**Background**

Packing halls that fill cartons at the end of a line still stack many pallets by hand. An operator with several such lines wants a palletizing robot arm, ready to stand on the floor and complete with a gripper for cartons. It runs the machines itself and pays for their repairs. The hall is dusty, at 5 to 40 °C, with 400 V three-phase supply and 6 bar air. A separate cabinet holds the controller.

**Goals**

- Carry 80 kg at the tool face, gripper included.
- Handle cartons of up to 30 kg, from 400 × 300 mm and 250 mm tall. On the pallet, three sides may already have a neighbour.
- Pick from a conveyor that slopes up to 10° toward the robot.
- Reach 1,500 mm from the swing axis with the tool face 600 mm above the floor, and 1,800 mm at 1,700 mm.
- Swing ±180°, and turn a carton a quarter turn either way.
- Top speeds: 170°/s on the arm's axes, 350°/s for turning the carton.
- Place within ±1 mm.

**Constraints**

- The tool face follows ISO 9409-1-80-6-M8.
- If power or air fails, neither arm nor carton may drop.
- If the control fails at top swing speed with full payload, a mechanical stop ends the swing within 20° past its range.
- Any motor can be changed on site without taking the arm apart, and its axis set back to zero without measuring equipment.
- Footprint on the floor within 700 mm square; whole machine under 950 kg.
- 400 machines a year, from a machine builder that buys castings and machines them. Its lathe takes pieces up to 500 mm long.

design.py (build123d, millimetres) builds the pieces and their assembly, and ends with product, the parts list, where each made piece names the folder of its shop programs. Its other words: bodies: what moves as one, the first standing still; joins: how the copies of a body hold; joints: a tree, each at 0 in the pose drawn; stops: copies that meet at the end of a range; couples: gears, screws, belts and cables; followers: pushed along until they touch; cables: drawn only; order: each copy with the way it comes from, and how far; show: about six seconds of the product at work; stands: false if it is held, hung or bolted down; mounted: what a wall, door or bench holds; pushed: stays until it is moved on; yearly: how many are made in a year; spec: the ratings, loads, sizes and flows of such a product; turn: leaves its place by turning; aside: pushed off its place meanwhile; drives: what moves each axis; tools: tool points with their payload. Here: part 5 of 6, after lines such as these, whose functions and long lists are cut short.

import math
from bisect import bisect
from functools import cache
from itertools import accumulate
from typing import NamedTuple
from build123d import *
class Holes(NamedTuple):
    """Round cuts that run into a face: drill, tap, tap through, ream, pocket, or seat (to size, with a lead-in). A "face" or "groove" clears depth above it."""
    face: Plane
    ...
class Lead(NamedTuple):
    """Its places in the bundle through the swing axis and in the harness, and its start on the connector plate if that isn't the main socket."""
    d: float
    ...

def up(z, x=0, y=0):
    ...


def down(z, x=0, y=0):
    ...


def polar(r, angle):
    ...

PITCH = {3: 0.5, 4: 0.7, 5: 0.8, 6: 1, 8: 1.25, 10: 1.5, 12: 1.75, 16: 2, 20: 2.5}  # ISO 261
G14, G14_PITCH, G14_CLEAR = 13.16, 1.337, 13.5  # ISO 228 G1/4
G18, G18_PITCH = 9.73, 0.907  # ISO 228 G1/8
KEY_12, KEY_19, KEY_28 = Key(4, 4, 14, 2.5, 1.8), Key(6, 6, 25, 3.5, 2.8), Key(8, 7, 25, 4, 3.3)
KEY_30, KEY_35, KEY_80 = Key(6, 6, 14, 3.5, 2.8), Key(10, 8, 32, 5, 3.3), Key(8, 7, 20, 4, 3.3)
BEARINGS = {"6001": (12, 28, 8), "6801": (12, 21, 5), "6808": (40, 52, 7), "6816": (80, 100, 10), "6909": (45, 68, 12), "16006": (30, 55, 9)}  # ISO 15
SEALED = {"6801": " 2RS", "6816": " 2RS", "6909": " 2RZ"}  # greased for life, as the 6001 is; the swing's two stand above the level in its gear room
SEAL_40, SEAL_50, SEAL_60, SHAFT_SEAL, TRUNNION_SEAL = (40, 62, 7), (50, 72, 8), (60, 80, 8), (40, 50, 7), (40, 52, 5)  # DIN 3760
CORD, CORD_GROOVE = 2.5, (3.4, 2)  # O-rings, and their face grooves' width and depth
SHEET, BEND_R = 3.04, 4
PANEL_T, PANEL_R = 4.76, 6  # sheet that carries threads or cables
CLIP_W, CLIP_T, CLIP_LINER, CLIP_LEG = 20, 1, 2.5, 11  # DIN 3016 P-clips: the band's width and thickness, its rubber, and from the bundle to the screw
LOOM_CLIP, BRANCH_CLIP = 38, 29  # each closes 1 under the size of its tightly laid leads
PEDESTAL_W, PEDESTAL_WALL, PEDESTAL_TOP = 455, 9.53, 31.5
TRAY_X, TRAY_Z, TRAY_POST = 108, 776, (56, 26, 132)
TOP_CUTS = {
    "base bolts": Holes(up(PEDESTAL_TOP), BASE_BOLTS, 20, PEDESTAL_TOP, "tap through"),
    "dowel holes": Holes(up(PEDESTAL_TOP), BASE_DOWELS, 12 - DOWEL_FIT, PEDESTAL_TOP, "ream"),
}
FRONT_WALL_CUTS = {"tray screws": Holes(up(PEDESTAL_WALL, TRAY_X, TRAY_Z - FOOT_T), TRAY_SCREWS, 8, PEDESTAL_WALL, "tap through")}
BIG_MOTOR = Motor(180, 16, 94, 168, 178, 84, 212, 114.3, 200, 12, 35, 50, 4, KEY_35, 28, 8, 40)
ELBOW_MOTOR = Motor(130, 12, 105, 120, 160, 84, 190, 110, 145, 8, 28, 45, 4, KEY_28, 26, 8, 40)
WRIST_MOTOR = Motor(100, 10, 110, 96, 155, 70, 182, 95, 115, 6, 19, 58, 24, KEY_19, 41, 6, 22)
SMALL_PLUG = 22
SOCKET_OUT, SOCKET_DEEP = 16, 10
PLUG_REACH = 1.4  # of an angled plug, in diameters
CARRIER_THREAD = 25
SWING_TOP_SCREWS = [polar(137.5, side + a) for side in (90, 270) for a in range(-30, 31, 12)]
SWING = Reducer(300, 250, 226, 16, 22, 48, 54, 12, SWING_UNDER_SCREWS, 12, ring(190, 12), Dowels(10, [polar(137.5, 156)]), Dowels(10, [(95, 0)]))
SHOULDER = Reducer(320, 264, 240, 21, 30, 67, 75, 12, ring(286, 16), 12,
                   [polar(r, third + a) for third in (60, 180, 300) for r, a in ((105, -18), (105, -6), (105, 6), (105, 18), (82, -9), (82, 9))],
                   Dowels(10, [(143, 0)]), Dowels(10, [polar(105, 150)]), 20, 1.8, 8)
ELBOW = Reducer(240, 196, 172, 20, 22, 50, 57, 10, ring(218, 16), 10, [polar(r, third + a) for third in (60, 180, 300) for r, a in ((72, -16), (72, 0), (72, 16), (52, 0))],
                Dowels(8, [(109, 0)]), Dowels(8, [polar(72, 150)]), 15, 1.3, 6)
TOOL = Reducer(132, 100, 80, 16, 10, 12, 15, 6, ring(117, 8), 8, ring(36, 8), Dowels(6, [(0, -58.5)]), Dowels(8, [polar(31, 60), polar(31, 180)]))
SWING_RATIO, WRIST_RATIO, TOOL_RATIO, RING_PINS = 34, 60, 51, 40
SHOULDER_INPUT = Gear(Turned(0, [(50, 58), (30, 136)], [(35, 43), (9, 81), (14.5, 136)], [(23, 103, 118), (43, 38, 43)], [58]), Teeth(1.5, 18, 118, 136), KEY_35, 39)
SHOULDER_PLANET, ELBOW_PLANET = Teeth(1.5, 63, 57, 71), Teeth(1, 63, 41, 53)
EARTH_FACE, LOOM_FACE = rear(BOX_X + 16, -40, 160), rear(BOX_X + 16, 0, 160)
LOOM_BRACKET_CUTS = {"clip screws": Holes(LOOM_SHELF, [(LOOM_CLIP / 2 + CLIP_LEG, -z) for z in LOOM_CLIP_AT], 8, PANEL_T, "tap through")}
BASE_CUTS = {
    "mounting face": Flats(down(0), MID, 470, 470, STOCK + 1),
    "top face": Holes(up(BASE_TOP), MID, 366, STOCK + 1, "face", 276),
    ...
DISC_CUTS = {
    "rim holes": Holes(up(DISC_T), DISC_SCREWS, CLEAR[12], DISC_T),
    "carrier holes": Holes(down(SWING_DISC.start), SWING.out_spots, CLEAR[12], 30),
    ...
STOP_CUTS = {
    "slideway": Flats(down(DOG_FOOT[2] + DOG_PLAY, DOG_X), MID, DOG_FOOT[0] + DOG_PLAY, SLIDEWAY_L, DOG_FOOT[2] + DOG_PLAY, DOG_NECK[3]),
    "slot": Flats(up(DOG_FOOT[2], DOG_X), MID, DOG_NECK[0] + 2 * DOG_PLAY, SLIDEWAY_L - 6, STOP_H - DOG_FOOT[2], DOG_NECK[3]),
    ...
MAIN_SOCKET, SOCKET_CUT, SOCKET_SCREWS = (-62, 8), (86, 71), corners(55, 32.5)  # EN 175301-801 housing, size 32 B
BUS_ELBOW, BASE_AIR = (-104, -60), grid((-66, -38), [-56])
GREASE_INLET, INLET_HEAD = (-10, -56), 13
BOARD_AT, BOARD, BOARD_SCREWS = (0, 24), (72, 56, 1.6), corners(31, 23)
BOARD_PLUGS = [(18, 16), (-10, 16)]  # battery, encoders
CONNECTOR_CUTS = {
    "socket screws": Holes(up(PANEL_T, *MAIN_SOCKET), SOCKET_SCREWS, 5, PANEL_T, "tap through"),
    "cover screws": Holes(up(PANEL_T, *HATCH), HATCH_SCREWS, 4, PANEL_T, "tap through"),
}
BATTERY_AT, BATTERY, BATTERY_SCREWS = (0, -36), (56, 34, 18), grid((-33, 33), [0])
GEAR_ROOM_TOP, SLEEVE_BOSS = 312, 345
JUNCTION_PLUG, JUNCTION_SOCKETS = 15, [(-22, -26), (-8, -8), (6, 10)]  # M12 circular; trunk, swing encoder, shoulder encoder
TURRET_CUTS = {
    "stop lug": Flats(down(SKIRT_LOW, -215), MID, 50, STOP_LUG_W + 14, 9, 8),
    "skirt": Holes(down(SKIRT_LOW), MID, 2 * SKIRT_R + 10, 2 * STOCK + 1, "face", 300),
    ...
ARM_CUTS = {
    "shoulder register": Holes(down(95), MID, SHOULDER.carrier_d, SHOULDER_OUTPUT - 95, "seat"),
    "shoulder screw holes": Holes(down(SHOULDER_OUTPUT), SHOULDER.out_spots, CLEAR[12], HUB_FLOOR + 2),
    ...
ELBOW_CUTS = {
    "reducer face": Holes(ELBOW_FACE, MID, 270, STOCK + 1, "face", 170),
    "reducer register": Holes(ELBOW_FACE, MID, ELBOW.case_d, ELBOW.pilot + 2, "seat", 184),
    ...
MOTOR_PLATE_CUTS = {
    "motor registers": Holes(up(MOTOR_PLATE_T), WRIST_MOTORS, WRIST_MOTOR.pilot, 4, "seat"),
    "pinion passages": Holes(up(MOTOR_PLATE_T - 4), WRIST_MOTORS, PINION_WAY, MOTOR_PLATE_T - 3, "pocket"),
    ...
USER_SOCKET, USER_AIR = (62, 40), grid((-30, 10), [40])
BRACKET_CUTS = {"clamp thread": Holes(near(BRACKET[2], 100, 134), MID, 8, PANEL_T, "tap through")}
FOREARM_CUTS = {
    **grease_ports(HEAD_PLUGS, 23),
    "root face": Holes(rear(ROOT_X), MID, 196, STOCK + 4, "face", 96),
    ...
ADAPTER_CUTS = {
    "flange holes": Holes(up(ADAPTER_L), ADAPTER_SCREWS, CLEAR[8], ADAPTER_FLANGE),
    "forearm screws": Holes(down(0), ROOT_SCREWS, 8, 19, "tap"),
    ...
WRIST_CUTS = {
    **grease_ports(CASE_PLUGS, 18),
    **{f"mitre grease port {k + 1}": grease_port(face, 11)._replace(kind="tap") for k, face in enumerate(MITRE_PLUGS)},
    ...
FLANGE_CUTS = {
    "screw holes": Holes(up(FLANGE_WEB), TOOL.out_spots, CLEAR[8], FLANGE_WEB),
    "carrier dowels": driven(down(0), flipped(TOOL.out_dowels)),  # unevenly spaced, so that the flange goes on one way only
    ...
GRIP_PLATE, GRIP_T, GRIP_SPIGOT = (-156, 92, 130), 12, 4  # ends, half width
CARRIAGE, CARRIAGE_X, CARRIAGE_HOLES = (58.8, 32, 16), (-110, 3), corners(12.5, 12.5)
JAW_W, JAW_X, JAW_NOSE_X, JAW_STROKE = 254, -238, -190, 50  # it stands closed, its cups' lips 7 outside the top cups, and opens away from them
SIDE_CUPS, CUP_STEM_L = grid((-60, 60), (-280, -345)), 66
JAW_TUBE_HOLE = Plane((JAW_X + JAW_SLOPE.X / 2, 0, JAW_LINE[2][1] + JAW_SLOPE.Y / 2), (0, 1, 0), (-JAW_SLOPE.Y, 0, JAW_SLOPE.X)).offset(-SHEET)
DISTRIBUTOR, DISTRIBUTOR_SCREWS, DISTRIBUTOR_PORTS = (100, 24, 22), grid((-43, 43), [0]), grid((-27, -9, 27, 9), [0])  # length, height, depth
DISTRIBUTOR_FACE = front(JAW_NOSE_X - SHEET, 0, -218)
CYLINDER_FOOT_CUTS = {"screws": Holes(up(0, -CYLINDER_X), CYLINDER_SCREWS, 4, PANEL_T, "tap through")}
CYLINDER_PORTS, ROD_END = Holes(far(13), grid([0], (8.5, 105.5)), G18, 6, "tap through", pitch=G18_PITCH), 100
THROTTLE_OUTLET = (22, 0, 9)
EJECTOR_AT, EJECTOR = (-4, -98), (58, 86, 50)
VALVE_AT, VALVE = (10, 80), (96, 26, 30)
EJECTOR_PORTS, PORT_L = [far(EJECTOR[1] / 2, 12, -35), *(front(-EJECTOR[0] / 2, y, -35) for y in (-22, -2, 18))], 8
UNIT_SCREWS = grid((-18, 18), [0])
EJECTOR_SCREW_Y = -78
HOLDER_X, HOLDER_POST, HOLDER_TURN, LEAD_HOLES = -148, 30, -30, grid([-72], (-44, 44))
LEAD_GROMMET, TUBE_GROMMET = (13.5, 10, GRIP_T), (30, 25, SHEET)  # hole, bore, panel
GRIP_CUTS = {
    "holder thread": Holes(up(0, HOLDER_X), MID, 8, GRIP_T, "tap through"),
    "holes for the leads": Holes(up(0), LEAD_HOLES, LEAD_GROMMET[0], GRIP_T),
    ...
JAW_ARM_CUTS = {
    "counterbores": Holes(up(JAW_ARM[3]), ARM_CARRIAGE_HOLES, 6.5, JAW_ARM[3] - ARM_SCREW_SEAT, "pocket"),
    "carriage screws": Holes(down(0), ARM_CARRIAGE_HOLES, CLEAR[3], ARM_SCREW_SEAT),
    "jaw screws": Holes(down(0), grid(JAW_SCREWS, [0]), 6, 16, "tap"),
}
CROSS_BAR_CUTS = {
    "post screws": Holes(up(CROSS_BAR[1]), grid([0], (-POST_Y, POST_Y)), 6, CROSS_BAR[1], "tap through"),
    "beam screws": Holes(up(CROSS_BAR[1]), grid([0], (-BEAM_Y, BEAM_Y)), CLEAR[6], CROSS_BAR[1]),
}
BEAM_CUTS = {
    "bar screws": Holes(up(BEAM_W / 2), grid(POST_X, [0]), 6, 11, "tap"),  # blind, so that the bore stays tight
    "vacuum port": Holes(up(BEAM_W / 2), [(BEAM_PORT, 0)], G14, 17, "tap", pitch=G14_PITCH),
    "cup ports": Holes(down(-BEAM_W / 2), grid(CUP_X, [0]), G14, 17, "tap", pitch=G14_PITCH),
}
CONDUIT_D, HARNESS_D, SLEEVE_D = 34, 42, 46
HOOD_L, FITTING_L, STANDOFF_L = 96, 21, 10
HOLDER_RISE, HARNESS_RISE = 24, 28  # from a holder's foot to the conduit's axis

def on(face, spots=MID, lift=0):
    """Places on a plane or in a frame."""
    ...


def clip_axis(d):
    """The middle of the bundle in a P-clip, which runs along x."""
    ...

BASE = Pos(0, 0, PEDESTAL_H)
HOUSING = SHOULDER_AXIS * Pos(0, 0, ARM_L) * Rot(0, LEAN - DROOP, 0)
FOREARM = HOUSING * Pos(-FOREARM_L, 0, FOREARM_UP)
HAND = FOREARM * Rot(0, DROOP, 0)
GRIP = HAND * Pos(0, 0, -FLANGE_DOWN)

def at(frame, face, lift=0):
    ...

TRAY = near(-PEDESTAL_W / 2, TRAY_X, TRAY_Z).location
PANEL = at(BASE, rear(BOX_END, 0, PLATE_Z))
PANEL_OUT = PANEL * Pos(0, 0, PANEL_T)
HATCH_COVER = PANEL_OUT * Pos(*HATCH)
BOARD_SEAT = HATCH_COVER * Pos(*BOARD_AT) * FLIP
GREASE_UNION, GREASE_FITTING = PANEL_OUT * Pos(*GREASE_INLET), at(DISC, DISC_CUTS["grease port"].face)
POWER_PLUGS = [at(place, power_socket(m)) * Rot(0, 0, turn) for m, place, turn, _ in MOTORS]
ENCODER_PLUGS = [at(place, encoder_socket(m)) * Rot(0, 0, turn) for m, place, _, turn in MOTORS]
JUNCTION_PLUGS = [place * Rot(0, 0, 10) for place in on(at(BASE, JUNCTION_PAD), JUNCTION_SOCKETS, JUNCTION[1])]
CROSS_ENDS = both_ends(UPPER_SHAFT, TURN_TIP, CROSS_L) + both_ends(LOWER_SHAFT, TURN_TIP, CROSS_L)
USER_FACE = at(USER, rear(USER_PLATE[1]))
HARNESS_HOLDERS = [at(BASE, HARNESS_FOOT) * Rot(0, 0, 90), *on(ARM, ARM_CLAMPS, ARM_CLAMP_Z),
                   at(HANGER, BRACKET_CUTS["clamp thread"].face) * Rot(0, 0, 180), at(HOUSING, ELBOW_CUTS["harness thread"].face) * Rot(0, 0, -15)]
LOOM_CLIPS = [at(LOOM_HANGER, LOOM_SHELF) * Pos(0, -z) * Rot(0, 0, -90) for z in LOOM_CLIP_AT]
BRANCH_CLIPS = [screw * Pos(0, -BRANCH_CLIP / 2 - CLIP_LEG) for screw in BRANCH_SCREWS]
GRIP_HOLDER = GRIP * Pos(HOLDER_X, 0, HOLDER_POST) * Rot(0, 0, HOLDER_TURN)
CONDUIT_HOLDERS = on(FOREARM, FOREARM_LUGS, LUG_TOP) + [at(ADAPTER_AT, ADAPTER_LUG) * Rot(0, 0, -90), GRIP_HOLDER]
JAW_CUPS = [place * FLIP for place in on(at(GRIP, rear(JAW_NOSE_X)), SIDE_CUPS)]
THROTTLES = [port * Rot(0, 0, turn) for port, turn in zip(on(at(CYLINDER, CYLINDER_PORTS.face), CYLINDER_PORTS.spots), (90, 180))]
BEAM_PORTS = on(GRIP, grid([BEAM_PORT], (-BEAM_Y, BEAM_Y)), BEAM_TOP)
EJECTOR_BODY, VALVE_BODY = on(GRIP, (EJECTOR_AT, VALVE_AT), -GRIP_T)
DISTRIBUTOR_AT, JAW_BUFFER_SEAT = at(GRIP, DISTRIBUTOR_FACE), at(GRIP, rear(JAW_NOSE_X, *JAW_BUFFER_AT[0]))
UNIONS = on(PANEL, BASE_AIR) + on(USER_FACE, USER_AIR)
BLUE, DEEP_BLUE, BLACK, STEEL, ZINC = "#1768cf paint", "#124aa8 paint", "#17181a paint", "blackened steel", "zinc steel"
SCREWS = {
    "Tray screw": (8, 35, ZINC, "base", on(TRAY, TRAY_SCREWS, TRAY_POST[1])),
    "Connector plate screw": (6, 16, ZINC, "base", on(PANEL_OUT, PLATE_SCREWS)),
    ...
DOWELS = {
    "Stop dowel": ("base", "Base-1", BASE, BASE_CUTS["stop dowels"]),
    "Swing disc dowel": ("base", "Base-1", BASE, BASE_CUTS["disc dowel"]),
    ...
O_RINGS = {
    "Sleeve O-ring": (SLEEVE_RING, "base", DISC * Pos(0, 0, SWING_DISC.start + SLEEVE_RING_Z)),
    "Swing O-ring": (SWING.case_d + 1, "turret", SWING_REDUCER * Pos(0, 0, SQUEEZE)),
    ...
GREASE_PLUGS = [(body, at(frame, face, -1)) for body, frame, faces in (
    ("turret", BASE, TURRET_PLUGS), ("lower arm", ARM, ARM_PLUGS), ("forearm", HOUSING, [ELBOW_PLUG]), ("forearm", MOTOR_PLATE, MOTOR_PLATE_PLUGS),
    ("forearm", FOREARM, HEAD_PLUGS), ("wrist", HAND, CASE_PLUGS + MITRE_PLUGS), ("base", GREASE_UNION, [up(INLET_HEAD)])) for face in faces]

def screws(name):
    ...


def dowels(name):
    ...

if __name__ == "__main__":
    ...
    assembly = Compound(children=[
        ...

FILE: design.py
        *screws("Tool case screw"),  # Tool case screw
        *screws("Tool flange screw"),  # Tool flange screw
        *screws("Gripper screw"),  # Gripper screw
        *screws("Rail screw"),  # Rail screw
        *screws("Post screw"),  # Post screw
        *screws("Foot screw"),  # Foot screw
        *screws("Unit screw"),  # Unit screw
        *screws("Beam screw"),  # Beam screw
        *screws("Carriage screw"),  # Carriage screw
        *screws("Jaw screw"),  # Jaw screw
        *screws("Distributor screw"),  # Distributor screw
        *screws("Buffer screw"),  # Buffer screw
        *screws("Turret plate screw"),  # Turret plate screw
        *screws("Arm plate screw"),  # Arm plate screw
        *screws("Elbow plate screw"),  # Elbow plate screw
        *dowels("Stop dowel"),  # Stop dowel
        *dowels("Swing disc dowel"),  # Swing disc dowel
        *dowels("Swing carrier dowel"),  # Swing carrier dowel
        *dowels("Swing case dowel"),  # Swing case dowel
        *dowels("Shoulder case dowel"),  # Shoulder case dowel
        *dowels("Shoulder carrier dowel"),  # Shoulder carrier dowel
        *dowels("Elbow carrier dowel"),  # Elbow carrier dowel
        *dowels("Elbow case dowel"),  # Elbow case dowel
        *dowels("Adapter dowel"),  # Adapter dowel
        *dowels("Forearm dowel"),  # Forearm dowel
        *dowels("Pitch carrier dowel"),  # Pitch carrier dowel
        *dowels("Pitch case dowel"),  # Pitch case dowel
        *dowels("Tool case dowel"),  # Tool case dowel
        *dowels("Tool flange dowel"),  # Tool flange dowel
    ])


# ---------------------------------------------------------------- product

def several(name, count, first=1):
    return [f"{name}-{k}" for k in range(first, count + 1)]

def all_screws(*names):
    return [copy for name in names for copy in several(name, len(SCREWS[name][4]))]


def all_dowels(name):
    return several(name, len(DOWELS[name][3].spots))


def fasteners(body):
    """A body's screws, O-rings, grease plugs and dowels."""
    plugs = [f"Grease plug-{k + 1}" for k, row in enumerate(GREASE_PLUGS) if row[0] == body]
    pins = [copy for name, row in DOWELS.items() if row[0] == body for copy in all_dowels(name)]
    return all_screws(*(name for name, row in SCREWS.items() if row[3] == body)) + [f"{name}-1" for name, row in O_RINGS.items() if row[1] == body] + plugs + pins


def point(frame, x=0, y=0, z=0):
    return [round(v, 4) for v in (frame * Pos(x, y, z)).position]


def way(frame, x=0, y=0, z=1):
    return [round(v, 7) for v in ((frame * Pos(x, y, z)).position - frame.position).normalized()]


def thread(d, start, end, pitch=0, male=False):
    return {"male": male, "d": d, "pitch": pitch or PITCH[d], "from": list(start), "to": list(end)}


def threads(*cuts):
    return [thread(cut.d, point(place), point(place, z=-cut.depth), cut.pitch) for cut in cuts if isinstance(cut, Holes) and "tap" in cut.kind for place in on(cut.face, cut.spots)]


def axial(d, z0, z1, pitch=0, male=False):
    return [thread(d, (0, 0, z0), (0, 0, z1), pitch, male)]


def made(name, material, finish, cuts=None):
    planned = threads(*cuts.values()) if cuts else []
    return {name: {"folder": name.lower().replace(" ", "_"), "material": material, "finish": finish, **({"threads": planned} if planned else {})}}


def bought(name, sold_as, material, finish, grams, screwed=(), **more):
    return {name: {"bought": sold_as, "material": material, "finish": finish, "grams": grams, **({"threads": screwed} if screwed else {}), **more}}


def servo(name, rating, m, kilos):
    sold_as = f"AC servo motor {rating}, 4500 rpm top speed, with shaft seal, 24 V spring brake and absolute encoder"
    return {**bought(f"{name} stator", sold_as, "steel", BLACK, 500 * kilos), **bought(f"{name} rotor", sold_as, "steel", "bright steel", 280 * kilos, axial(m.tip, -m.shaft, 21 - m.shaft)),
            **bought(f"{name} brake", sold_as, "steel", BLACK, 200 * kilos), **bought(f"{name} encoder", sold_as, "aluminium", BLACK, 20 * kilos)}


def ball_bearing(name, size):
    sold_as = "deep-groove ball bearing {}{} C3, {} x {} x {}".format(size, SEALED.get(size, ""), *BEARINGS[size]) + ", sealed and greased for life" * (size in SEALED)
    return {f"{name} bearing {part}": {"bought": f"BEARING {size}"} if size == "6001" else {"bought": sold_as, "material": "bearing steel", "finish": "ground steel"} for part in ("inner", "outer")}


def keys(name, key):
    return {name: {"bought": f"parallel key DIN6885 A {key.w} x {key.h} x {key.length}, steel C45", "material": "steel C45", "finish": "bright steel"}}


def seal(name, size, grams, compound="NBR"):
    return bought(name, "rotary shaft seal {} x {} x {}, type A, {}".format(*size, compound.lower()), f"rubber {compound}", "black rubber", grams)


def p_clip(name, d, band, liner):
    sold_as = f"P-clip {d} mm, band {CLIP_W} wide, rubber-lined steel, M8"
    return {**bought(f"{name} clip band", sold_as, "steel", ZINC, band), **bought(f"{name} clip liner", sold_as, "rubber NBR", "black rubber", liner)}


def carrier_threads(r, depth=CARRIER_THREAD):
    return threads(Holes(up(r.out), r.out_spots, r.out_screw, depth, "tap"))


def hinge(name, parent, frame, span=None, body=None, **more):
    return {"name": name, "type": "hinge", "on": parent, "moves": body or name, "at": point(frame), "axis": way(frame), **({"range": span} if span else {}), **more}


def couple(follows, drive, ratio, follower, driver, **more):
    return {"follows": follows, "drive": drive, "ratio": ratio, "between": [follower, driver], **more}


def put(names, frame=None, travel=40, side=1):
    """A step of assembly: the copies come in along the frame's z."""
    return {"put": [names] if isinstance(names, str) else names, **({} if frame is None else {"from": way(frame, z=side), "travel": travel})}


def screw_in(name, reach=5):
    _, length, _, _, places = SCREWS[name]
    return put(all_screws(name), places[0], length + reach)


def dowel_in(name):
    _, _, frame, holes = DOWELS[name]
    return put(all_dowels(name), at(frame, holes.face), 20)


def group(name, *steps):
    return {"group": name, "steps": list(steps)}


def key_in(name, shaft):
    return put(name, shaft * Rot(0, 90, 0), 12)


def rings(name, k):
    return [f"{name} bearing inner-{k}", f"{name} bearing outer-{k}"]


def clip(name, k):
    return [f"{name} clip band-{k}", f"{name} clip liner-{k}"]


def motor_parts(name, k=1):
    return [f"{name} {part}-{k}" for part in ("stator", "brake", "encoder")]


def geared_motor(title, name, k, rotor, key, gear, screw, travel):
    """A motor takes its gear on the bench, and goes in with it."""
    return [group(title, put(motor_parts(name, k) + [f"{name} rotor-{k}"]), key_in(key, rotor), put(gear, rotor, 60, -1), put(screw, rotor, 170, -1)), put(f"@{title}", rotor, travel)]


def gear_on(gear, size, k, end):
    """Key, gear and circlip go on a shaft's end."""
    return [key_in(f"{size} key-{k}", end), put(gear, end, 40, -1), put(f"{size} circlip-{k}", end, 15, -1)]


def cross_unit(k):
    inner, outer = CROSS_ENDS[2 * k - 2:2 * k]
    return group(f"cross unit {k}", put(f"Bearing cartridge-{k}"), put(rings("Cross", 2 * k - 1), inner, 20, -1), put(f"Cross shaft-{k}", inner, 100), put(rings("Cross", 2 * k), inner, 40),
                 *gear_on(f"Turn mitre gear-{k + 1}", "Small", 2 * k + 1, inner), *gear_on(f"Cross gear-{k}", "Small", 2 * k + 2, outer))


def cable(d, finish, *runs):
    """Where a spot has no heading of its own, the cable follows the circle through it and the spots before and after."""
    spots = [spot for run in runs for spot in run]
    chords = [(Vector(b[1]) - Vector(a[1])) for a, b in zip(spots, spots[1:])]
    middles = [(a / a.length ** 2 + b / b.length ** 2).normalized() for a, b in zip(chords[:1] + chords, chords + chords[-1:])]
    return {"d": d, "finish": finish, "through": [[body, spot, heading or [round(v, 4) for v in middle]] for (body, spot, heading), middle in zip(spots, middles)]}


def via(body, frame, *spots):
    """Spots x, y, z in a frame, each with or without three more numbers for its heading."""
    return [(body, point(frame, *spot[:3]), spot[3:] and way(frame, *spot[3:])) for spot in spots]


def held(body, *holders, side=1, rise=HARNESS_RISE):
    return [spot for holder in holders for spot in via(body, holder, (0, 0, rise, side, 0, 0))]


def into(body, plug, d=SMALL_PLUG):
    """A lead's end in an angled plug."""
    return via(body, plug, (PLUG_REACH * d, 0, d, -1, 0, 0))


def clipped(body, place, d, across, high, side=1):
    """A lead's way through a P-clip, beside the bundle's middle."""
    return via(body, place, *[(side * end * CLIP_W / 2, across, clip_axis(d).origin.Z + high, side, 0, 0) for end in (-1, 1)])


def up_the_axis(lead):
    """From the connector plate through the base's clips, once round its drum, and up the swing axis. The lead keeps its place in the bundle all the way."""
    middle = (clipped("base", LOOM_CLIPS[0], LOOM_CLIP, 0, 0)[:1] + clipped("base", LOOM_CLIPS[1], LOOM_CLIP, 0, 0)[1:]
              + via("base", BASE, *LOOM_LOOP) + via("turret", BASE, (0, 0, SLEEVE_BOSS, 0, 0, 1)))
    aside, onward, spots = Vector(lead.in_loom), Vector(0, 0, 1), []
    for body, spot, heading in middle[::-1]:
        before, onward = onward, Vector(heading)
        aside -= (before + onward) * (aside.dot(onward) / (1 + before.dot(onward)))
        spots.insert(0, (body, point(Pos(*spot), *aside), heading))
    start = lead.start or (MAIN_SOCKET[0] + 1.6 * aside.Y, MAIN_SOCKET[1] + 1.5 * aside.Z, PANEL_T - 16)
    return via("base", PANEL, (*start, 0, 0, -1)) + spots


def to_harness(lead):
    """On through the clip on the turret, into the mouth of the harness."""
    (u, v), (a, b) = lead.in_loom, lead.in_harness
    return cable(lead.d, lead.finish, up_the_axis(lead), via("turret", BASE, (u - 3, 54, 396 - v, 0, 1, 0)), clipped("turret", BRANCH_CLIPS[0], BRANCH_CLIP, a, -b, -1)[:1],
                 via("turret", HARNESS_HOLDERS[0], (-11, -a, HARNESS_RISE - b, 1, 0, 0)))


def round_the_tower(lead, in_clip, spots, end):
    """On through the clip behind the swing motor, to the turret's near side."""
    (u, v), (high, out) = lead.in_loom, in_clip
    return cable(lead.d, lead.finish, up_the_axis(lead), via("turret", BASE, (16 + u, 64, 410 - 1.2 * v, 0.4, 1, 0), (130, 126 + 1.3 * out, 390 + high, 1, 0, -0.15)),
                 clipped("turret", BRANCH_CLIPS[1], BRANCH_CLIP, high, out, -1), via("turret", BASE, *spots), end)


def from_junction(k):
    return via("turret", JUNCTION_PLUGS[k], (PLUG_REACH * JUNCTION_PLUG, 0, JUNCTION_PLUG, 1, 0, 0))


def from_harness(name, spots, end):
    """A lead that leaves the harness behind the wrist motors."""
    lead = LOOM[name]
    u, v = lead.in_harness
    return cable(lead.d, lead.finish, via("forearm", HOUSING, (FAN[0] + 0.6 * v, FAN[1] + u, FAN[2] + 0.8 * v, *FAN[3:]), *spots), end)


def into_ejector(k):
    return via("tool", at(EJECTOR_BODY, EJECTOR_PORTS[k]), (0, 0, PORT_L, 0, 0, -1))


def into_valve(*spot):
    return via("tool", VALVE_BODY, spot)


def down_the_forearm(union, u, spots, end):
    """An air tube from the user plate along the forearm's far side, and in a free loop past the wrist."""
    return cable(8, AIR, via("forearm", union, (0, 0, PANEL_T - FITTING_L, 0, 0, -1)),
                 via("forearm", FOREARM, (850 + u, -140, -60 - 1.4 * u), (735 - u, -15, -116 - u), (665 - u, 96 + u, -40), (500, 78 + u, u), (280, 62, u, -1, 0, 0)),
                 via("wrist", HAND, (10 - u, 150, 54 + u), (-132, 205, 18 + u)), via("tool", GRIP, *spots), end)


def in_tray(out, high):
    return via("base", TRAY, (80, high, out, -1, 0, 0), (-PEDESTAL_W / 2 - TRAY_X, high, out, -1, 0, 0))


IRON, CAST_ALUMINIUM, ALUMINIUM, GEAR_STEEL, MILD = "ductile iron", "aluminium A356", "aluminium 6061-T6", "case-hardening steel 16MnCr5", "mild steel S235"
SWING_UNIT = f"hollow cycloidal reducer 1960 N m, {SWING_RATIO}:1, with main bearings and seals"
SHOULDER_UNIT = "two-stage cycloidal reducer 3900 N m, 141:1, with main bearings and seal"
ELBOW_UNIT = "two-stage cycloidal reducer 1600 N m, 141:1, with main bearings and seal"
PITCH_UNIT = f"compact cycloidal reducer 410 N m, {WRIST_RATIO}:1, with main bearings and seal"
TOOL_UNIT = f"compact cycloidal reducer 170 N m, {TOOL_RATIO}:1, with main bearings and seal"
RAIL_UNIT = "profile rail and carriage miniature 15, long, 280 long, 6.37 kN"
CYLINDER_UNIT = "round air cylinder 25 x 50 ISO 6432, rod extended by 50, 295 N at 6 bar, G1/8 ports, adjustable air cushioning at both ends"
TOP_CUP_UNIT, SIDE_CUP_UNIT = "low bellows suction cup 80 mm, G1/4 male with self-closing flow valve, 170 N", "bellows suction cup 50 mm, polyurethane, G1/4 male with self-closing flow valve, 66 N"
MAIN_CONNECTOR = "heavy-duty modular connector size 32 B, keyed, 690 V, with 4 poles of 70 A, 8 of 40 A, 8 of 16 A and 75 of 4 A"
FIRST_STAGE = SHOULDER_PLANET.count / SHOULDER_INPUT.teeth.count
FLOOR = Location()

# Supplies, all but the fieldbus, the encoder backup and the air from the controller's cabinet (3 x 400 V, 4.5 kVA) through the main hood and socket:
#   motor power, one 400 V inverter for each motor, at 1.25 N m/A: swing 19 A (32 peak), shoulder 28 A (69), elbow 13 A (29), pitch and tool turn 3.6 A (9) each;
#   brakes, 24 V 4 A, one output for each motor, in that motor's power lead; encoders, 5 V 1 A, one serial input for each, in its signal lead;
#   encoder backup, 3.6 V 1 mA, from the battery pack through the battery board to the main socket's encoder pins;
#   user supply, 24 V 2 A, 19 user wires and the fieldbus through the user socket and the conduit to the valve block and the ejector;
#   air, 6 bar, two lines from the base's unions through the harness to the user plate's unions; one goes on to the jaw's valve, the other straight to the ejector;
#   earth, from the main socket to its own screw in the base, and by a core of each power lead to the motor's frame and its link.
# Each power lead runs unbroken from the main socket to its motor's plug, and every contact bears the peak: the shoulder's 6 mm2 cores have 70 A poles,
# the swing's 4 mm2 and the elbow's 2.5 mm2 have 40 A poles, the wrist's 0.75 mm2 have 16 A poles. Brakes, encoders and user wires take 61 of the 4 A poles.
# Fuses and overload trips are in the cabinet, and the battery pack has its own fuse.
# The ejector always has air. To set a carton down, each channel's suction valve shuts and its blow-off valve opens, on the cups' side of the non-return valve.
# The gripper keeps its carton when a supply fails: without 24 V the suction valves are open, the blow-off valves shut and the jaw's stays as it was, and without air the non-return valves hold the vacuum.
# The stop buttons and the gate switch are wired to the cabinet, whose contactors cut the inverters and drop the brakes.
SHEATH, GREY, AIR = "black rubber", "#8a979c plastic", "#2f7fe0 plastic"
# The leads are robot cables for 180 degrees of twist a metre. They fill 48 % of the swing axis's sleeve, and 53 % of the harness's 36 bore
# Between the clips in the base and those on the turret they lie free for 1.2 m, in a slack turn round the drum, so a half turn of the swing twists them 150 degrees a metre
LOOM_LOOP = [(98, 54, 76, -0.55, 0.8, -0.28), (-10, 122, 44, -1, 0, -0.15), (-126, 0, 32, 0, -1, 0), (-22, -122, 38, 1, 0, 0.15), (34, -56, 72, -0.25, 0.9, 0.45), (0, 0, 165, 0, 0, 1)]
LOOM = {
    "shoulder power": Lead(16, SHEATH, (7.6, -8.6)), "swing power": Lead(14, SHEATH, (11, 6)), "turret encoders": Lead(7, SHEATH, (5.6, 15)),
    "elbow power": Lead(12, SHEATH, (-7.8, 11), (-1.2, 9)), "turn power": Lead(9, SHEATH, (-11.1, -10.1), (-5.4, -9.1)), "pitch power": Lead(9, SHEATH, (-3.4, -14.6), (3.5, -10)),
    "elbow encoder": Lead(6, SHEATH, (1.2, 10.3), (11.3, 4.3)), "pitch encoder": Lead(6, SHEATH, (-0.7, 16.5), (7.8, 9.2)), "turn encoder": Lead(6, SHEATH, (-3.3, -7.1), (10.2, -6.5)),
    "user wires": Lead(10, SHEATH, (-0.5, 2.4), (4.9, -0.5)), "fieldbus": Lead(7, SHEATH, (-15.6, -3.4), (-11.1, -3.4), (*BUS_ELBOW, PANEL_T - SOCKET_DEEP)),
    "air 1": Lead(8, "#b9bcc0 plastic", (-8.3, -2.1), (-4.1, -0.7), (*BASE_AIR[0], PANEL_T - FITTING_L)), "air 2": Lead(8, "#b9bcc0 plastic", (-15, 4), (-10.1, 4.6), (*BASE_AIR[1], PANEL_T - FITTING_L)),
}
CONDUIT_START, FAN = (900, -162, 66, -1, 0.3, 0.35), (190, 45, 400, 0.8, 0, -0.6)
BOW = [(40, 45, 448, 1, 0, 0), FAN]
# The conduit's loop at the wrist is 900 long, enough for the whole pitch range with a quarter turn of the flange each way. It bows out to the far side
WRIST_LOOP = [(-216, 170, 157, -1, 1, 0), (-352, 197, -12, 0, -0.35, -1)]
CABLES = [
    # from the cabinet: power and signals, fieldbus, air
    cable(38, SHEATH, via("base", PANEL_OUT * Pos(*MAIN_SOCKET), (0, 0, HOOD_L, 0, -0.4, 1)),
          via("base", FLOOR, (562, -75, 1295), (535, -95, 1080), (500, -150, 840), (380, -245, 705)), in_tray(49, -40.5)),
    cable(16, "#35b53a plastic", via("base", PANEL_OUT * Pos(*BUS_ELBOW), (0, -PLUG_REACH * 42, 42, 0, -1, 0)),
          via("base", FLOOR, (455, -125, 1130), (482, -150, 985, 0, 0, -1), (385, -165, 860, -1, 0, 0), (285, -150, 995, 0, 0, 1), (378, -150, 1134, 1, 0, 0), (478, -175, 990, 0, 0, -1), (395, -265, 800)),
          in_tray(80, -52)),
    *[cable(8, AIR, via("base", UNIONS[k], (0, 0, PANEL_T + FITTING_L, 0, 0, 1)),
            via("base", FLOOR, (548, y, 1375), (619, y, 1295, 0, 0, -1), (548, y, 1223, -1, 0, 0), (476, y - 12, 1293, 0, 0, 1), (542, y - 20, 1358, 1, 0, 0), (604, y - 22, 1285, 0, 0, -1),
                (530, y - 40, 1080), (470, y - 130, 860), (360, y - 225, 735)), in_tray(44 + 9 * k, -17)) for k, y in enumerate((-15, -25))],
    # through the swing axis to the harness
    *[to_harness(lead) for lead in LOOM.values() if lead.in_harness],
    # the swing reducer's grease
    cable(8, "white plastic", via("base", GREASE_UNION, (0, 0, -FITTING_L, 0, 0, -1)), via("base", BASE, (240, 66, 80), (*polar(104, 38), 110, -1, -0.15, 0.1)), via("base", GREASE_FITTING, (0, 0, FITTING_L, 0, 0, -1))),
    # protective earth
    cable(5, "#9ac81e plastic", via("base", PANEL, (MAIN_SOCKET[0] - 34, MAIN_SOCKET[1] + 28, PANEL_T - 16, 0, 0, -1)), via("base", at(BASE, EARTH_FACE), (-52, -8, 36, 0, 0, -1), (-22, 0, 3.6, 1, 0, 0))),
    # encoder backup
    *[cable(1.5, finish, via("base", HATCH_COVER * Pos(*BATTERY_AT), (x, 8, -BATTERY[2], 0, 0, -1), (x, 26, -38, 0, 1, 0)), via("base", BOARD_SEAT, (x, BOARD_PLUGS[0][1], STANDOFF_L + BOARD[2], 0, 0, -1)))
      for finish, x in (("red plastic", BOARD_PLUGS[0][0]), ("black plastic", BOARD_PLUGS[0][0] + 2))],
    cable(5, SHEATH, via("base", BOARD_SEAT, (*BOARD_PLUGS[1], STANDOFF_L + BOARD[2], 0, 0, 1)), via("base", PANEL, (12, 26, -50, -1, 0, 0), (MAIN_SOCKET[0] + 34, MAIN_SOCKET[1] + 28, PANEL_T - 16, 0, 0, 1))),
    # swing and shoulder motors: power with brake, and encoder
    round_the_tower(LOOM["swing power"], (0, 8), [(252, -66, 440, 0, 0, 1)], into("turret", POWER_PLUGS[0], BIG_MOTOR.plug)),
    round_the_tower(LOOM["shoulder power"], (0, -7), [(196, -95, 378), (124, -150, 408)], into("turret", POWER_PLUGS[1], BIG_MOTOR.plug)),
    round_the_tower(LOOM["turret encoders"], (-11.3, 2), [(196, -82, 358), (70, -104, 390), (-50, -98, 366)], into("turret", JUNCTION_PLUGS[0], JUNCTION_PLUG)),
    cable(7, SHEATH, from_junction(1), via("turret", BASE, (70, -104, 401), (178, -90, 400), (232, -88, 475), (222, -84, 625)), into("turret", ENCODER_PLUGS[0])),
    cable(7, SHEATH, from_junction(2), via("turret", BASE, (-22, -135, 398), (10, -226, 468, 0, -0.5, 1)), into("turret", ENCODER_PLUGS[1])),
    # the harness to the elbow, with a loop at each joint; its leads and tubes are drawn as one cable, and the sleeve over its last bow as another
    cable(HARNESS_D, "#77797c plastic", via("turret", HARNESS_HOLDERS[0], *[(along, 0, HARNESS_RISE, 1, 0, 0) for along in (-11, 8)]), via("turret", BASE, (-56, 318, 470, -0.35, 0, 0.94), (-140, 280, 620)),
          held("lower arm", *HARNESS_HOLDERS[1:3]), via("lower arm", FLOOR, (-308, 262, 2590, 0, 0, 1), (-413, 275, 2695, -1, 0, 0)),
          via("forearm", FLOOR, (-518, 264, 2590, 0, -0.1, -1)), held("forearm", HARNESS_HOLDERS[3]), via("forearm", HOUSING, (-315, 170, 335)), held("forearm", HARNESS_HOLDERS[4]), via("forearm", HOUSING, *BOW)),
    cable(SLEEVE_D, "#a9abad plastic", via("forearm", HOUSING, (-150, 44, 417, 1, 0, 0.27), *BOW)),
    # elbow and wrist motors, user socket and air
    from_harness("elbow power", [(262, 15, 305), (232, -45, 200), (150, -88, 125)], into("forearm", POWER_PLUGS[2], ELBOW_MOTOR.plug)),
    from_harness("elbow encoder", [(270, 40, 305), (225, -70, 205), (120, -130, 120)], into("forearm", ENCODER_PLUGS[2])),
    from_harness("pitch power", [(222, 70, 335), (150, 72, 285)], into("forearm", POWER_PLUGS[3])),
    from_harness("pitch encoder", [(212, 46, 325), (165, 43, 268)], into("forearm", ENCODER_PLUGS[3])),
    from_harness("turn power", [(248, 66, 300), (185, 70, 205)], into("forearm", POWER_PLUGS[4])),
    from_harness("turn encoder", [(258, 46, 295), (195, 43, 182)], into("forearm", ENCODER_PLUGS[4])),
    *[from_harness(name, [(220 - u, -25 - u, 330 - u), (150, -135, 282 + u)], via("forearm", USER_FACE, (USER_SOCKET[0] + u, USER_SOCKET[1], PANEL_T + 42, 0, 0, -1))) for name, u in (("user wires", -3.5), ("fieldbus", 5))],
    *[from_harness(f"air {k + 1}", [(232, -15, z + 100), (140, -130, z + 12)], via("forearm", UNIONS[2 + k], (0, 0, PANEL_T + FITTING_L, 0, 0, -1))) for k, z in enumerate((195, 215))],
    # to the gripper: wires in the conduit, and two air tubes down the forearm's far side, whose cable ties aren't drawn
    cable(14, SHEATH, via("forearm", USER_FACE, (*USER_SOCKET, PANEL_T - 24, 0, 0, -1)), via("forearm", FOREARM, CONDUIT_START)),
    cable(CONDUIT_D, GREY, via("forearm", FOREARM, CONDUIT_START, (792, -92, 112)), held("forearm", *CONDUIT_HOLDERS[2::-1], side=-1, rise=HOLDER_RISE),
          via("wrist", HAND, *WRIST_LOOP), via("tool", GRIP_HOLDER, *[(along, 0, HOLDER_RISE, 1, 0, 0) for along in (-11, 16)])),
    down_the_forearm(UNIONS[2], -5, [(-200, 210, 114), (-124, 160, -16, 0.7, -0.6, -0.3), (-30, 84, -20, 0, -1, 0), (-18, 24, -32)], into_ejector(0)),
    down_the_forearm(UNIONS[3], 5, [(-272, 215, 94), (-206, 156, -24, 0.7, -0.6, -0.35), (-110, 90, -38)], into_valve(-VALVE[0] / 2, 0, -30, 1, 0, 0)),
    # on the gripper: valves and vacuum switches, cylinder, cups
    cable(5, SHEATH, via("tool", GRIP_HOLDER, (16, -5, HOLDER_RISE, 1, 0, 0)), via("tool", GRIP, (*LEAD_HOLES[0], 0, 0, 0, -1), (*LEAD_HOLES[0], -GRIP_T, 0, 0, -1), (-33, -62, -44, 1, 0, 0))),
    cable(5, SHEATH, via("tool", GRIP_HOLDER, (16, 5, HOLDER_RISE, 1, 0, 0)), via("tool", GRIP, (-98, 2, 46, 0.4, 1, -0.3), (*LEAD_HOLES[1], 0, 0, 0, -1), (*LEAD_HOLES[1], -GRIP_T, 0, 0, -1)),
          into_valve(-43, -9, -20, 0.5, 1, 0)),
    cable(6, AIR, via("tool", THROTTLES[0], (*THROTTLE_OUTLET, 1, 0, 0)), via("tool", GRIP, (-84, 40, -50), (-36, 48, -54, 1, 0, 0)), into_valve(-20, -9, -38, 0, 1, 0)),
    cable(6, AIR, via("tool", THROTTLES[1], (*THROTTLE_OUTLET, 1, 0, 0)), via("tool", GRIP, (-24, 24, -88, 1, 0.1, 0)), into_valve(10, -9, -38, 0, 1, 0)),
    cable(8, AIR, via("tool", BEAM_PORTS[0], (0, 0, FITTING_L, 0, 0, 1)), via("tool", GRIP, (-95, -123, -24, 1, 0, 0)), into_ejector(1)),
    cable(8, AIR, via("tool", BEAM_PORTS[1], (0, 0, FITTING_L, 0, 0, 1)), via("tool", GRIP, (-112, 96, -21, 0.3, -1, 0), (-102, -58, -20, 0, -1, 0)), into_ejector(2)),
    cable(8, AIR, via("jaw", DISTRIBUTOR_AT, (0, -DISTRIBUTOR[1] / 2 - PORT_L, DISTRIBUTOR[2] / 2, 0, -1, 0)), via("jaw", at(GRIP, JAW_TUBE_HOLE), (0, 0, SHEET / 2, 0, 0.9, 1)),
          via("tool", GRIP, (-198, -42, -66, 0.1, -0.6, 1), (-140, -84, -36, 1, 0, 0), (-80, -84, -45, 1, 0, 0)), into_ejector(3)),
    *[cable(8, AIR, via("jaw", cup, (0, 0, SHEET + CUP_STEM_L, 0, 0, 1)), via("jaw", GRIP, (JAW_NOSE_X + z / 3 - 6, (y + port) / 2, (z + DISTRIBUTOR_FACE.origin.Z) / 2, 0, 0, 1)),
            via("jaw", DISTRIBUTOR_AT, (port, 0, DISTRIBUTOR[2] + PORT_L, 0, 0, -1))) for cup, (y, z), (port, _) in zip(JAW_CUPS, SIDE_CUPS, DISTRIBUTOR_PORTS)],
]

product = {
    "name": "Five-axis palletizing robot, 80 kg, on a pedestal",
    "yearly": 400,
    "pieces": {
        **made("Pedestal foot", MILD, DEEP_BLUE), **made("Pedestal wall", MILD, DEEP_BLUE),
        **made("Pedestal front wall", MILD, DEEP_BLUE, FRONT_WALL_CUTS), **made("Pedestal top", MILD, DEEP_BLUE, TOP_CUTS),
        **made("Base", "cast iron", BLUE, BASE_CUTS), **made("Swing disc", "steel C45", BLUE, DISC_CUTS), **made("Cable sleeve", "steel C45", STEEL),
        **made("Stop block", "alloy steel 42CrMo4", STEEL, STOP_CUTS), **made("Swing dog", "alloy steel 42CrMo4", STEEL), **made("Crush tube", "structural steel S355", STEEL),
        **made("Connector plate", MILD, ZINC, CONNECTOR_CUTS), **made("Loom bracket", MILD, ZINC, LOOM_BRACKET_CUTS), **made("Battery cover", MILD, ZINC), **made("Battery board", "FR4", "green"),
        **made("Turret", IRON, BLUE, TURRET_CUTS), **made("Lower arm", IRON, BLUE, ARM_CUTS),
        **made("Elbow housing", CAST_ALUMINIUM, BLUE, ELBOW_CUTS), **made("Motor plate", ALUMINIUM, BLUE, MOTOR_PLATE_CUTS),
        **made("Lead guard", MILD, BLACK), **made("Zero plate", "stainless steel 304", "stainless steel"), **made("User plate", MILD, BLACK), **made("Harness bracket", "structural steel S355", BLACK, BRACKET_CUTS),
        **made("Forearm adapter", CAST_ALUMINIUM, BLUE, ADAPTER_CUTS), **made("Forearm", CAST_ALUMINIUM, BLUE, FOREARM_CUTS),
        **made("Pitch tube", "structural steel S355", "bright steel"), **made("Pitch stub", "steel C45", "ground steel"),
        **made("Turn tube", "structural steel S355", "bright steel"), **made("Turn stub", "structural steel S355", "bright steel"),
        **{name: made(name, GEAR_STEEL, "ground steel")[name] for name in (
            "Swing pinion", "Centre gear", "Shoulder input gear", "Elbow input gear", "Wrist pinion", "Turn pinion", "Pitch wheel", "Turn wheel", "Cross gear", "Idler gear")},
        **made("Wrist body", CAST_ALUMINIUM, BLUE, WRIST_CUTS), **made("Gear cover", CAST_ALUMINIUM, BLUE), **made("Pitch cover", ALUMINIUM, BLUE),
        **made("Bearing cartridge", "steel C45", "bright steel"), **made("Cross shaft", "alloy steel 42CrMo4", "ground steel"), **made("Idler stud", "alloy steel 42CrMo4", "ground steel"),
        **made("Tool flange", "steel C45", STEEL, FLANGE_CUTS),
        **made("Gripper plate", ALUMINIUM, "aluminium", GRIP_CUTS), **made("Gripper post", ALUMINIUM, "aluminium"), **made("Cross bar", ALUMINIUM, "aluminium", CROSS_BAR_CUTS),
        **made("Vacuum beam", "aluminium 6063-T6", "aluminium", BEAM_CUTS), **made("Jaw arm", ALUMINIUM, "aluminium", JAW_ARM_CUTS),
        **made("Jaw face", "stainless steel 304", "stainless steel"), **made("Jaw cheek", "stainless steel 304", "stainless steel"), **made("Cylinder foot", MILD, ZINC, CYLINDER_FOOT_CUTS),

        **servo("Swing", "3.7 kW 400 V, 24 N m at 1500 rpm", BIG_MOTOR, 21), **servo("Shoulder", "5.5 kW 400 V, 35 N m at 1500 rpm", BIG_MOTOR, 24),
        **servo("Elbow", "2.5 kW 400 V, 16 N m at 1500 rpm", ELBOW_MOTOR, 13), **servo("Wrist", "1.3 kW 400 V, 4.5 N m at 2800 rpm", WRIST_MOTOR, 6),
        **bought("Swing reducer case", SWING_UNIT, "steel", STEEL, 7300, threads(Holes(down(0), SWING_TOP_SCREWS, SWING.screw, SWING.flange, "tap"))),
        **bought("Swing reducer carrier", SWING_UNIT, "steel", "ground steel", 19000, carrier_threads(SWING)),
        **bought("Swing reducer input", SWING_UNIT, "steel", "ground steel", 1500),
        **bought("Shoulder reducer case", SHOULDER_UNIT, "steel", BLUE, 11000),
        **bought("Shoulder reducer carrier", SHOULDER_UNIT, "steel", "ground steel", 17500, carrier_threads(SHOULDER)),
        **bought("Shoulder crank gear", SHOULDER_UNIT, "steel", STEEL, 1200), **bought("Shoulder cycloid disc", SHOULDER_UNIT, "steel", "bright steel", 4500),
        **bought("Elbow reducer case", ELBOW_UNIT, "steel", STEEL, 5600),
        **bought("Elbow reducer carrier", ELBOW_UNIT, "steel", "ground steel", 7700, carrier_threads(ELBOW)),
        **bought("Elbow crank gear", ELBOW_UNIT, "steel", STEEL, 420), **bought("Elbow cycloid disc", ELBOW_UNIT, "steel", "bright steel", 1700),
        **bought("Pitch reducer case", PITCH_UNIT, "steel", STEEL, 2300), **bought("Pitch reducer carrier", PITCH_UNIT, "steel", "ground steel", 3600), **bought("Pitch reducer input", PITCH_UNIT, "steel", "ground steel", 600),

        **bought("Tool reducer case", TOOL_UNIT, "steel", BLUE, 870), **bought("Tool reducer carrier", TOOL_UNIT, "steel", "ground steel", 1300, carrier_threads(TOOL, 13)), **bought("Tool reducer input", TOOL_UNIT, "steel", "ground steel", 50),
        **bought("Pitch mitre gear", "hardened mitre gear, lapped in pairs, module 2, 30 teeth, bore 30 with keyway", "hardened steel", STEEL, 190),
        **bought("Turn mitre gear", "hardened mitre gear, lapped in pairs, module 2, 18 teeth, bore 12 with keyway", "hardened steel", STEEL, 50),
        **ball_bearing("Centre", "6816"), **ball_bearing("Pinion", "6909"), **ball_bearing("Pitch", "16006"), **ball_bearing("Turn", "6801"), **ball_bearing("Trunnion", "6808"), **ball_bearing("Cross", "6001"),
        **keys("Centre gear key", KEY_80), **keys("Motor key", KEY_35), **keys("Elbow key", KEY_28), **keys("Pinion key", KEY_19), **keys("Large key", KEY_30), **keys("Small key", KEY_12),
        **bought("Large circlip", "shaft circlip DIN 471 30 x 1.5, groove 28.6 x 1.6", "spring steel", STEEL, 3.3, flexible=True),
        **bought("Small circlip", "shaft circlip DIN 471 12 x 1, groove 11.5 x 1.1", "spring steel", STEEL, 0.5, flexible=True),
        **bought("Pitch bearing circlip", "bore circlip DIN 472 55 x 2, groove 58 x 2.15", "spring steel", STEEL, 9, flexible=True),
        **bought("Trunnion circlip", "bore circlip DIN 472 52 x 2, groove 55 x 2.15", "spring steel", STEEL, 8.5, flexible=True),
        **bought("Wave spring", "wave spring washer for a 55 bearing, 47 x 54.5 x 0.5, free height 5", "spring steel", STEEL, 2.4, flexible=True),
        **bought("Small wave spring", "wave spring washer for a 21 bearing, 18 x 20.7 x 0.2, free height 1.8", "spring steel", STEEL, 0.13, flexible=True),
        # at top speed the lips on the three motors' gears run at 11.3, 10.5 and 8.4 m/s, which takes FKM; the others stay under 3.6
        **seal("Sleeve seal", SEAL_60, 35), **seal("Motor seal", SEAL_50, 36, "FKM"), **seal("Elbow seal", SEAL_40, 28, "FKM"), **seal("Shaft seal", SHAFT_SEAL, 10), **seal("Trunnion seal", TRUNNION_SEAL, 9),
        **bought("End cap", "sealing end cap 65 x 8, nbr on steel", "rubber", "black rubber", 30),
        **{name: {"bought": f"ORING {row[0]}x{CORD}"} for name, row in O_RINGS.items()},
        **{name: {"bought": f"ISO4762 M{row[0]}x{row[1]}", "finish": row[2]} for name, row in SCREWS.items()},
        "Base bolt": {"bought": "ISO4017 M20x60", "finish": ZINC}, "Base washer": {"bought": "ISO7089 M20", "finish": ZINC}, "Holder nut": {"bought": "ISO4035 M8", "finish": ZINC},
        **bought("Base dowel", "hardened dowel pin ISO 8734 12 x 40", "steel", "ground steel", 35),
        **bought("Motor plate dowel", "hardened dowel pin ISO 8734 6 x 20", "steel", "ground steel", 4),
        **bought("Tool dowel", "hardened dowel pin ISO 8734 8 x 16", "steel", "ground steel", 6),
        **{name: {"bought": f"hardened dowel pin ISO 8734 {row[3].d:.0f} x {2 * row[3].d:.0f}", "material": "steel", "finish": "ground steel"} for name, row in DOWELS.items()},
        **bought("Floor anchor", "bonded floor anchor M16 with washer and nut", "steel", ZINC, 200),
        **bought("Pinion screw", "socket screw M6 x 16 with captive washer 26", "steel", STEEL, 12, axial(6, 0, -16, male=True)),
        **bought("Sleeve bush", "push-in cable protection bush for a 50 bore", "PA6", "black plastic", 5),
        **bought("Grease plug", "taper screw plug DIN906 M10x1, steel, hexagon socket 5", "steel", ZINC, 4, axial(10, 0, -8, 1, True)),
        **bought("Grease fitting", "push-in fitting G1/4, 8 mm tube, 20 bar", "brass", "nickel", 22, axial(G14, 0, -7, G14_PITCH, True)),
        **bought("Grease union", "push-in bulkhead connector G1/4 with M10x1 socket, 8 mm tube, 20 bar", "brass", "brass", 34, axial(G14, 0, -FITTING_L, G14_PITCH, True) + axial(10, INLET_HEAD, 2, 1)),
        **bought("Breather", "breather cap M16", "aluminium", "aluminium", 60, axial(16, 0, -14, male=True)),

        **bought("Main socket", MAIN_CONNECTOR + ", panel housing", "aluminium", "light grey paint", 620),
        **bought("Main hood", MAIN_CONNECTOR + ", hood with gland M50", "aluminium", "light grey paint", 880),
        **bought("Earth lug", "serrated crimp ring terminal M6, 10 mm2", "copper", "tin", 4),
        **bought("Fieldbus elbow", "elbow cable gland M20", "PA6", "black plastic", 45, axial(20, 0, -SOCKET_DEEP, 1.5, True)),
        **bought("User socket", "circular panel connector M20, 25 poles, 60 V 2 A", "brass", "nickel", 60, axial(20, 0, -24, 1.5, True)),
        **bought("Gland nut", "gland lock nut M20 x 1.5", "brass", "nickel", 6, axial(20, 0, 4, 1.5)),
        **bought("Air union", "push-in bulkhead union G1/4, 8 mm tube", "brass", "brass", 28, axial(G14, 0, -FITTING_L, G14_PITCH, True)),
        **bought("Union nut", "lock nut G1/4", "brass", "brass", 4, axial(G14, 0, 4, G14_PITCH)),
        **bought("Standoff", "brass hexagon spacer 10 long, threaded M3 right through", "brass", "brass", 1.8, axial(3, 0, STANDOFF_L)),
        **bought("Battery pack", "primary lithium battery pack 3.6 V 5 Ah, fused, with lead and plug", "ABS", "black plastic", 55, threads(Holes(down(0), BATTERY_SCREWS, 3, 5, "tap"))),
        **bought("Junction box", "encoder junction box with three keyed M12 sockets, 30 V 1.5 A", "PA6", "black plastic", 250),
        **bought("Junction plug", "angled circular connector M12, keyed, 12 poles, 30 V 1.5 A", "PA6", "black plastic", 9),
        **bought("Power plug", "angled motor power connector size 40, keyed, 630 V 70 A", "zinc", BLACK, 220),
        **bought("Wrist power plug", "angled motor power connector size 17, keyed, 630 V 20 A", "zinc", BLACK, 50),
        **bought("Signal plug", "angled signal connector size 17, keyed, 10 poles", "zinc", "nickel", 45),
        **bought("Harness holder", "conduit holder 42 on M8 stud, black", "PA6", "black plastic", 33, axial(8, 0, -10, male=True)),
        **p_clip("Loom", LOOM_CLIP, 31, 8), **p_clip("Branch", BRANCH_CLIP, 26, 6), **bought("Clip spacer", "steel spacer sleeve 18 x 8.4 x 10", "steel", ZINC, 16),
        **bought("Conduit holder", "conduit holder 34 on M8 stud", "PA6", "#8a979c plastic", 28, axial(8, 0, -10, male=True)),
        **bought("Holder post", "steel hexagon spacer 30 long, M8 stud and socket", "steel", ZINC, 32, axial(8, 0, -10, male=True) + axial(8, HOLDER_POST, HOLDER_POST - 13)),
        **bought("Wire tray", "wire cable tray 60 wide, on a wall post", "steel", BLACK, 1300), **bought("Tray cap", "end cap for a wall post", "PVC", "#c8202c plastic", 42),

        **bought("Rail", RAIL_UNIT, "bearing steel", "ground steel", 298),
        **bought("Carriage", RAIL_UNIT, "bearing steel", "ground steel", 92, threads(Holes(up(CARRIAGE[2]), CARRIAGE_HOLES, 3, 4.5, "tap"))),
        **bought("Cylinder body", CYLINDER_UNIT, "aluminium", "aluminium", 190, axial(22, 0, 22, 1.5, True) + threads(CYLINDER_PORTS)),
        **bought("Flow control", "one-way flow control valve, exhaust throttling, banjo G1/8, 6 mm tube, needle with lock nut", "brass", "nickel", 22, axial(G18, 0, -5, G18_PITCH, True)),
        **bought("Cylinder rod", CYLINDER_UNIT, "stainless steel", "chrome", 137, axial(10, ROD_END - 24, ROD_END, 1.25, True)),
        **bought("Cylinder nut", "cylinder nose nut M22 x 1.5", "steel", ZINC, 30, axial(22, 0, 8, 1.5)),
        **bought("Rod nut", "piston rod nut M10 x 1.25", "steel", ZINC, 6, axial(10, 0, 5, 1.25)),
        **bought("Top cup fitting", TOP_CUP_UNIT, "brass", "nickel", 25, axial(G14, 0, 9.5, G14_PITCH, True)),
        **bought("Top cup", TOP_CUP_UNIT, "rubber", "#3d4a42 rubber", 35),
        **bought("Side cup fitting", SIDE_CUP_UNIT, "brass", "nickel", 25, axial(G14, 0, 9.5, G14_PITCH, True)),
        **bought("Side cup", SIDE_CUP_UNIT, "rubber", "#1d6b3a rubber", 12),
        **bought("Cup nut", "long push-in pneumatic fitting G1/4 female, 8 mm tube", "brass", "nickel", 62, axial(G14, 0, 10, G14_PITCH)),
        **bought("Distributor", "push-in distributor block, one to four, 8 mm tube", "aluminium", "aluminium", 125, threads(Holes(down(0), DISTRIBUTOR_SCREWS, 4, 10, "tap"))),
        **bought("Jaw buffer", "rubber stop buffer 35 x 33 with M8 socket", "rubber", "black rubber", 50, axial(8, 0, 10)),
        **bought("Beam fitting", "push-in pneumatic fitting G1/4, 8 mm tube", "brass", "nickel", 22, axial(G14, 0, -7, G14_PITCH, True)),
        **bought("Lead grommet", "rubber grommet for hole {}, bore {}, panel {:.0f}".format(*LEAD_GROMMET), "rubber", "black rubber", 2, flexible=True),
        **bought("Tube grommet", "rubber grommet for hole {}, bore {}, panel {:.0f}".format(*TUBE_GROMMET), "rubber", "black rubber", 3, flexible=True),
        **bought("Beam cap", "sealing end cap for profile 40 x 40, with ribbed plug", "PA6", "black plastic", 22),
        **bought("Ejector", "two-channel multistage vacuum ejector 6 bar, with silencer; each channel has a normally open 24 V suction valve, a normally shut 24 V blow-off valve, a non-return valve and a vacuum switch",
                 "PA6", "#2a2c2e plastic", 450, threads(Holes(up(0, 0, EJECTOR_SCREW_Y - EJECTOR_AT[1]), UNIT_SCREWS, 5, 11, "tap"))),
        **bought("Valve block", "bistable 5/2 pneumatic solenoid valve on a sub-base, 24 V 3 W", "aluminium", "aluminium", 200, threads(Holes(up(0), UNIT_SCREWS, 5, 11, "tap"))),
    },
    "bodies": {
        "base": ["Base-1"],
        "swing dog": ["Swing dog-1", *several("Crush tube", 2)],
        "turret": ["Turret-1", "Swing reducer case-1", "Centre bearing outer-1", "Pinion bearing outer-1", "Sleeve seal-1", *several("Motor seal", 2), *motor_parts("Swing"), *motor_parts("Shoulder"), "Shoulder reducer case-1",
                   "Junction box-1", *several("Junction plug", 3), "Lead guard-1", "Zero plate-1", "Harness holder-1", *clip("Branch", 1), *clip("Branch", 2), "Clip spacer-1",
                   *several("Power plug", 2), *several("Signal plug", 2), *fasteners("turret")],
        "centre gear": ["Centre gear-1", "Swing reducer input-1", "Centre gear key-1", "Centre bearing inner-1"],
        "swing rotor": ["Swing rotor-1", "Motor key-1", "Swing pinion-1", "Pinion bearing inner-1", *fasteners("swing rotor")],
        "shoulder rotor": ["Shoulder rotor-1", "Motor key-2", "Shoulder input gear-1", *fasteners("shoulder rotor")],
        "lower arm": ["Lower arm-1", "Shoulder reducer carrier-1", "Elbow reducer carrier-1", *several("Harness holder", 3, 2), *several("Zero plate", 3, 2), *fasteners("lower arm")],
        **{f"{joint.lower()} crank {k}": [f"{joint} crank gear-{k}"] for joint in ("Shoulder", "Elbow") for k in (1, 2, 3)},
        **{f"{joint.lower()} disc {k}": [f"{joint} cycloid disc-{k}"] for joint in ("Shoulder", "Elbow") for k in (1, 2)},
        "elbow rotor": ["Elbow rotor-1", "Elbow key-1", "Elbow input gear-1", *fasteners("elbow rotor")],
        "forearm": ["Elbow housing-1", "Elbow reducer case-1", "Elbow seal-1", *motor_parts("Elbow"), "Motor plate-1", *several("Motor plate dowel", 2), *motor_parts("Wrist"), *motor_parts("Wrist", 2),
                    "User plate-1", "User socket-1", "Gland nut-2", *several("Air union", 4, 3), *several("Union nut", 4, 3), "Harness bracket-1", *several("Harness holder", 5, 4), "Holder nut-1",
                    "Power plug-3", *several("Wrist power plug", 2), *several("Signal plug", 5, 3), "Forearm adapter-1", "Forearm-1", *several("Conduit holder", 3), "End cap-1",
                    *several("Pitch bearing outer", 2), "Wave spring-1", "Trunnion bearing outer-1", "Pitch reducer carrier-1",
                    *several("Shaft seal", 2), "Pitch bearing circlip-1", "Trunnion circlip-1", "Trunnion seal-1", *several("Zero plate", 5, 4), *fasteners("forearm")],
        "pitch rotor": ["Wrist rotor-1", "Pinion key-1", "Wrist pinion-1", "Pinion screw-1"],
        "turn rotor": ["Wrist rotor-2", "Pinion key-2", "Turn pinion-1", "Pinion screw-2"],
        "pitch shaft": ["Pitch tube-1", *several("Pitch stub", 2), "Pitch wheel-1", "Pitch mitre gear-1", *several("Large key", 2), *several("Large circlip", 2),
                        *several("Pitch bearing inner", 2), *several("Turn bearing outer", 2), "Small wave spring-1"],
        "turn shaft": ["Turn tube-1", *several("Turn stub", 2), "Turn wheel-1", "Turn mitre gear-1", *several("Small key", 2), *several("Small circlip", 2), *several("Turn bearing inner", 2)],
        "pitch input": ["Pitch reducer input-1", "Pitch mitre gear-2", "Large key-3", "Large circlip-3"],
        "wrist": ["Wrist body-1", "Pitch reducer case-1", "Pitch cover-1", "Trunnion bearing inner-1", *several("Bearing cartridge", 2), *several("Cross bearing outer", 4),
                  "Idler stud-1", "Cross bearing inner-5", "Small circlip-8", "Gear cover-1", "Tool reducer case-1", *fasteners("wrist")],
        **{name: [f"Cross shaft-{k}", f"Cross gear-{k}", f"Turn mitre gear-{k + 1}", *several("Cross bearing inner", 2 * k, 2 * k - 1), *several("Small key", 2 * k + 2, 2 * k + 1),
                  *several("Small circlip", 2 * k + 2, 2 * k + 1)] for k, name in ((1, "upper cross shaft"), (2, "lower cross shaft"))},
        "idler": ["Idler gear-1", "Cross bearing outer-5"],
        "tool input": ["Tool reducer input-1", "Turn mitre gear-4", "Small key-7", "Small circlip-7"],
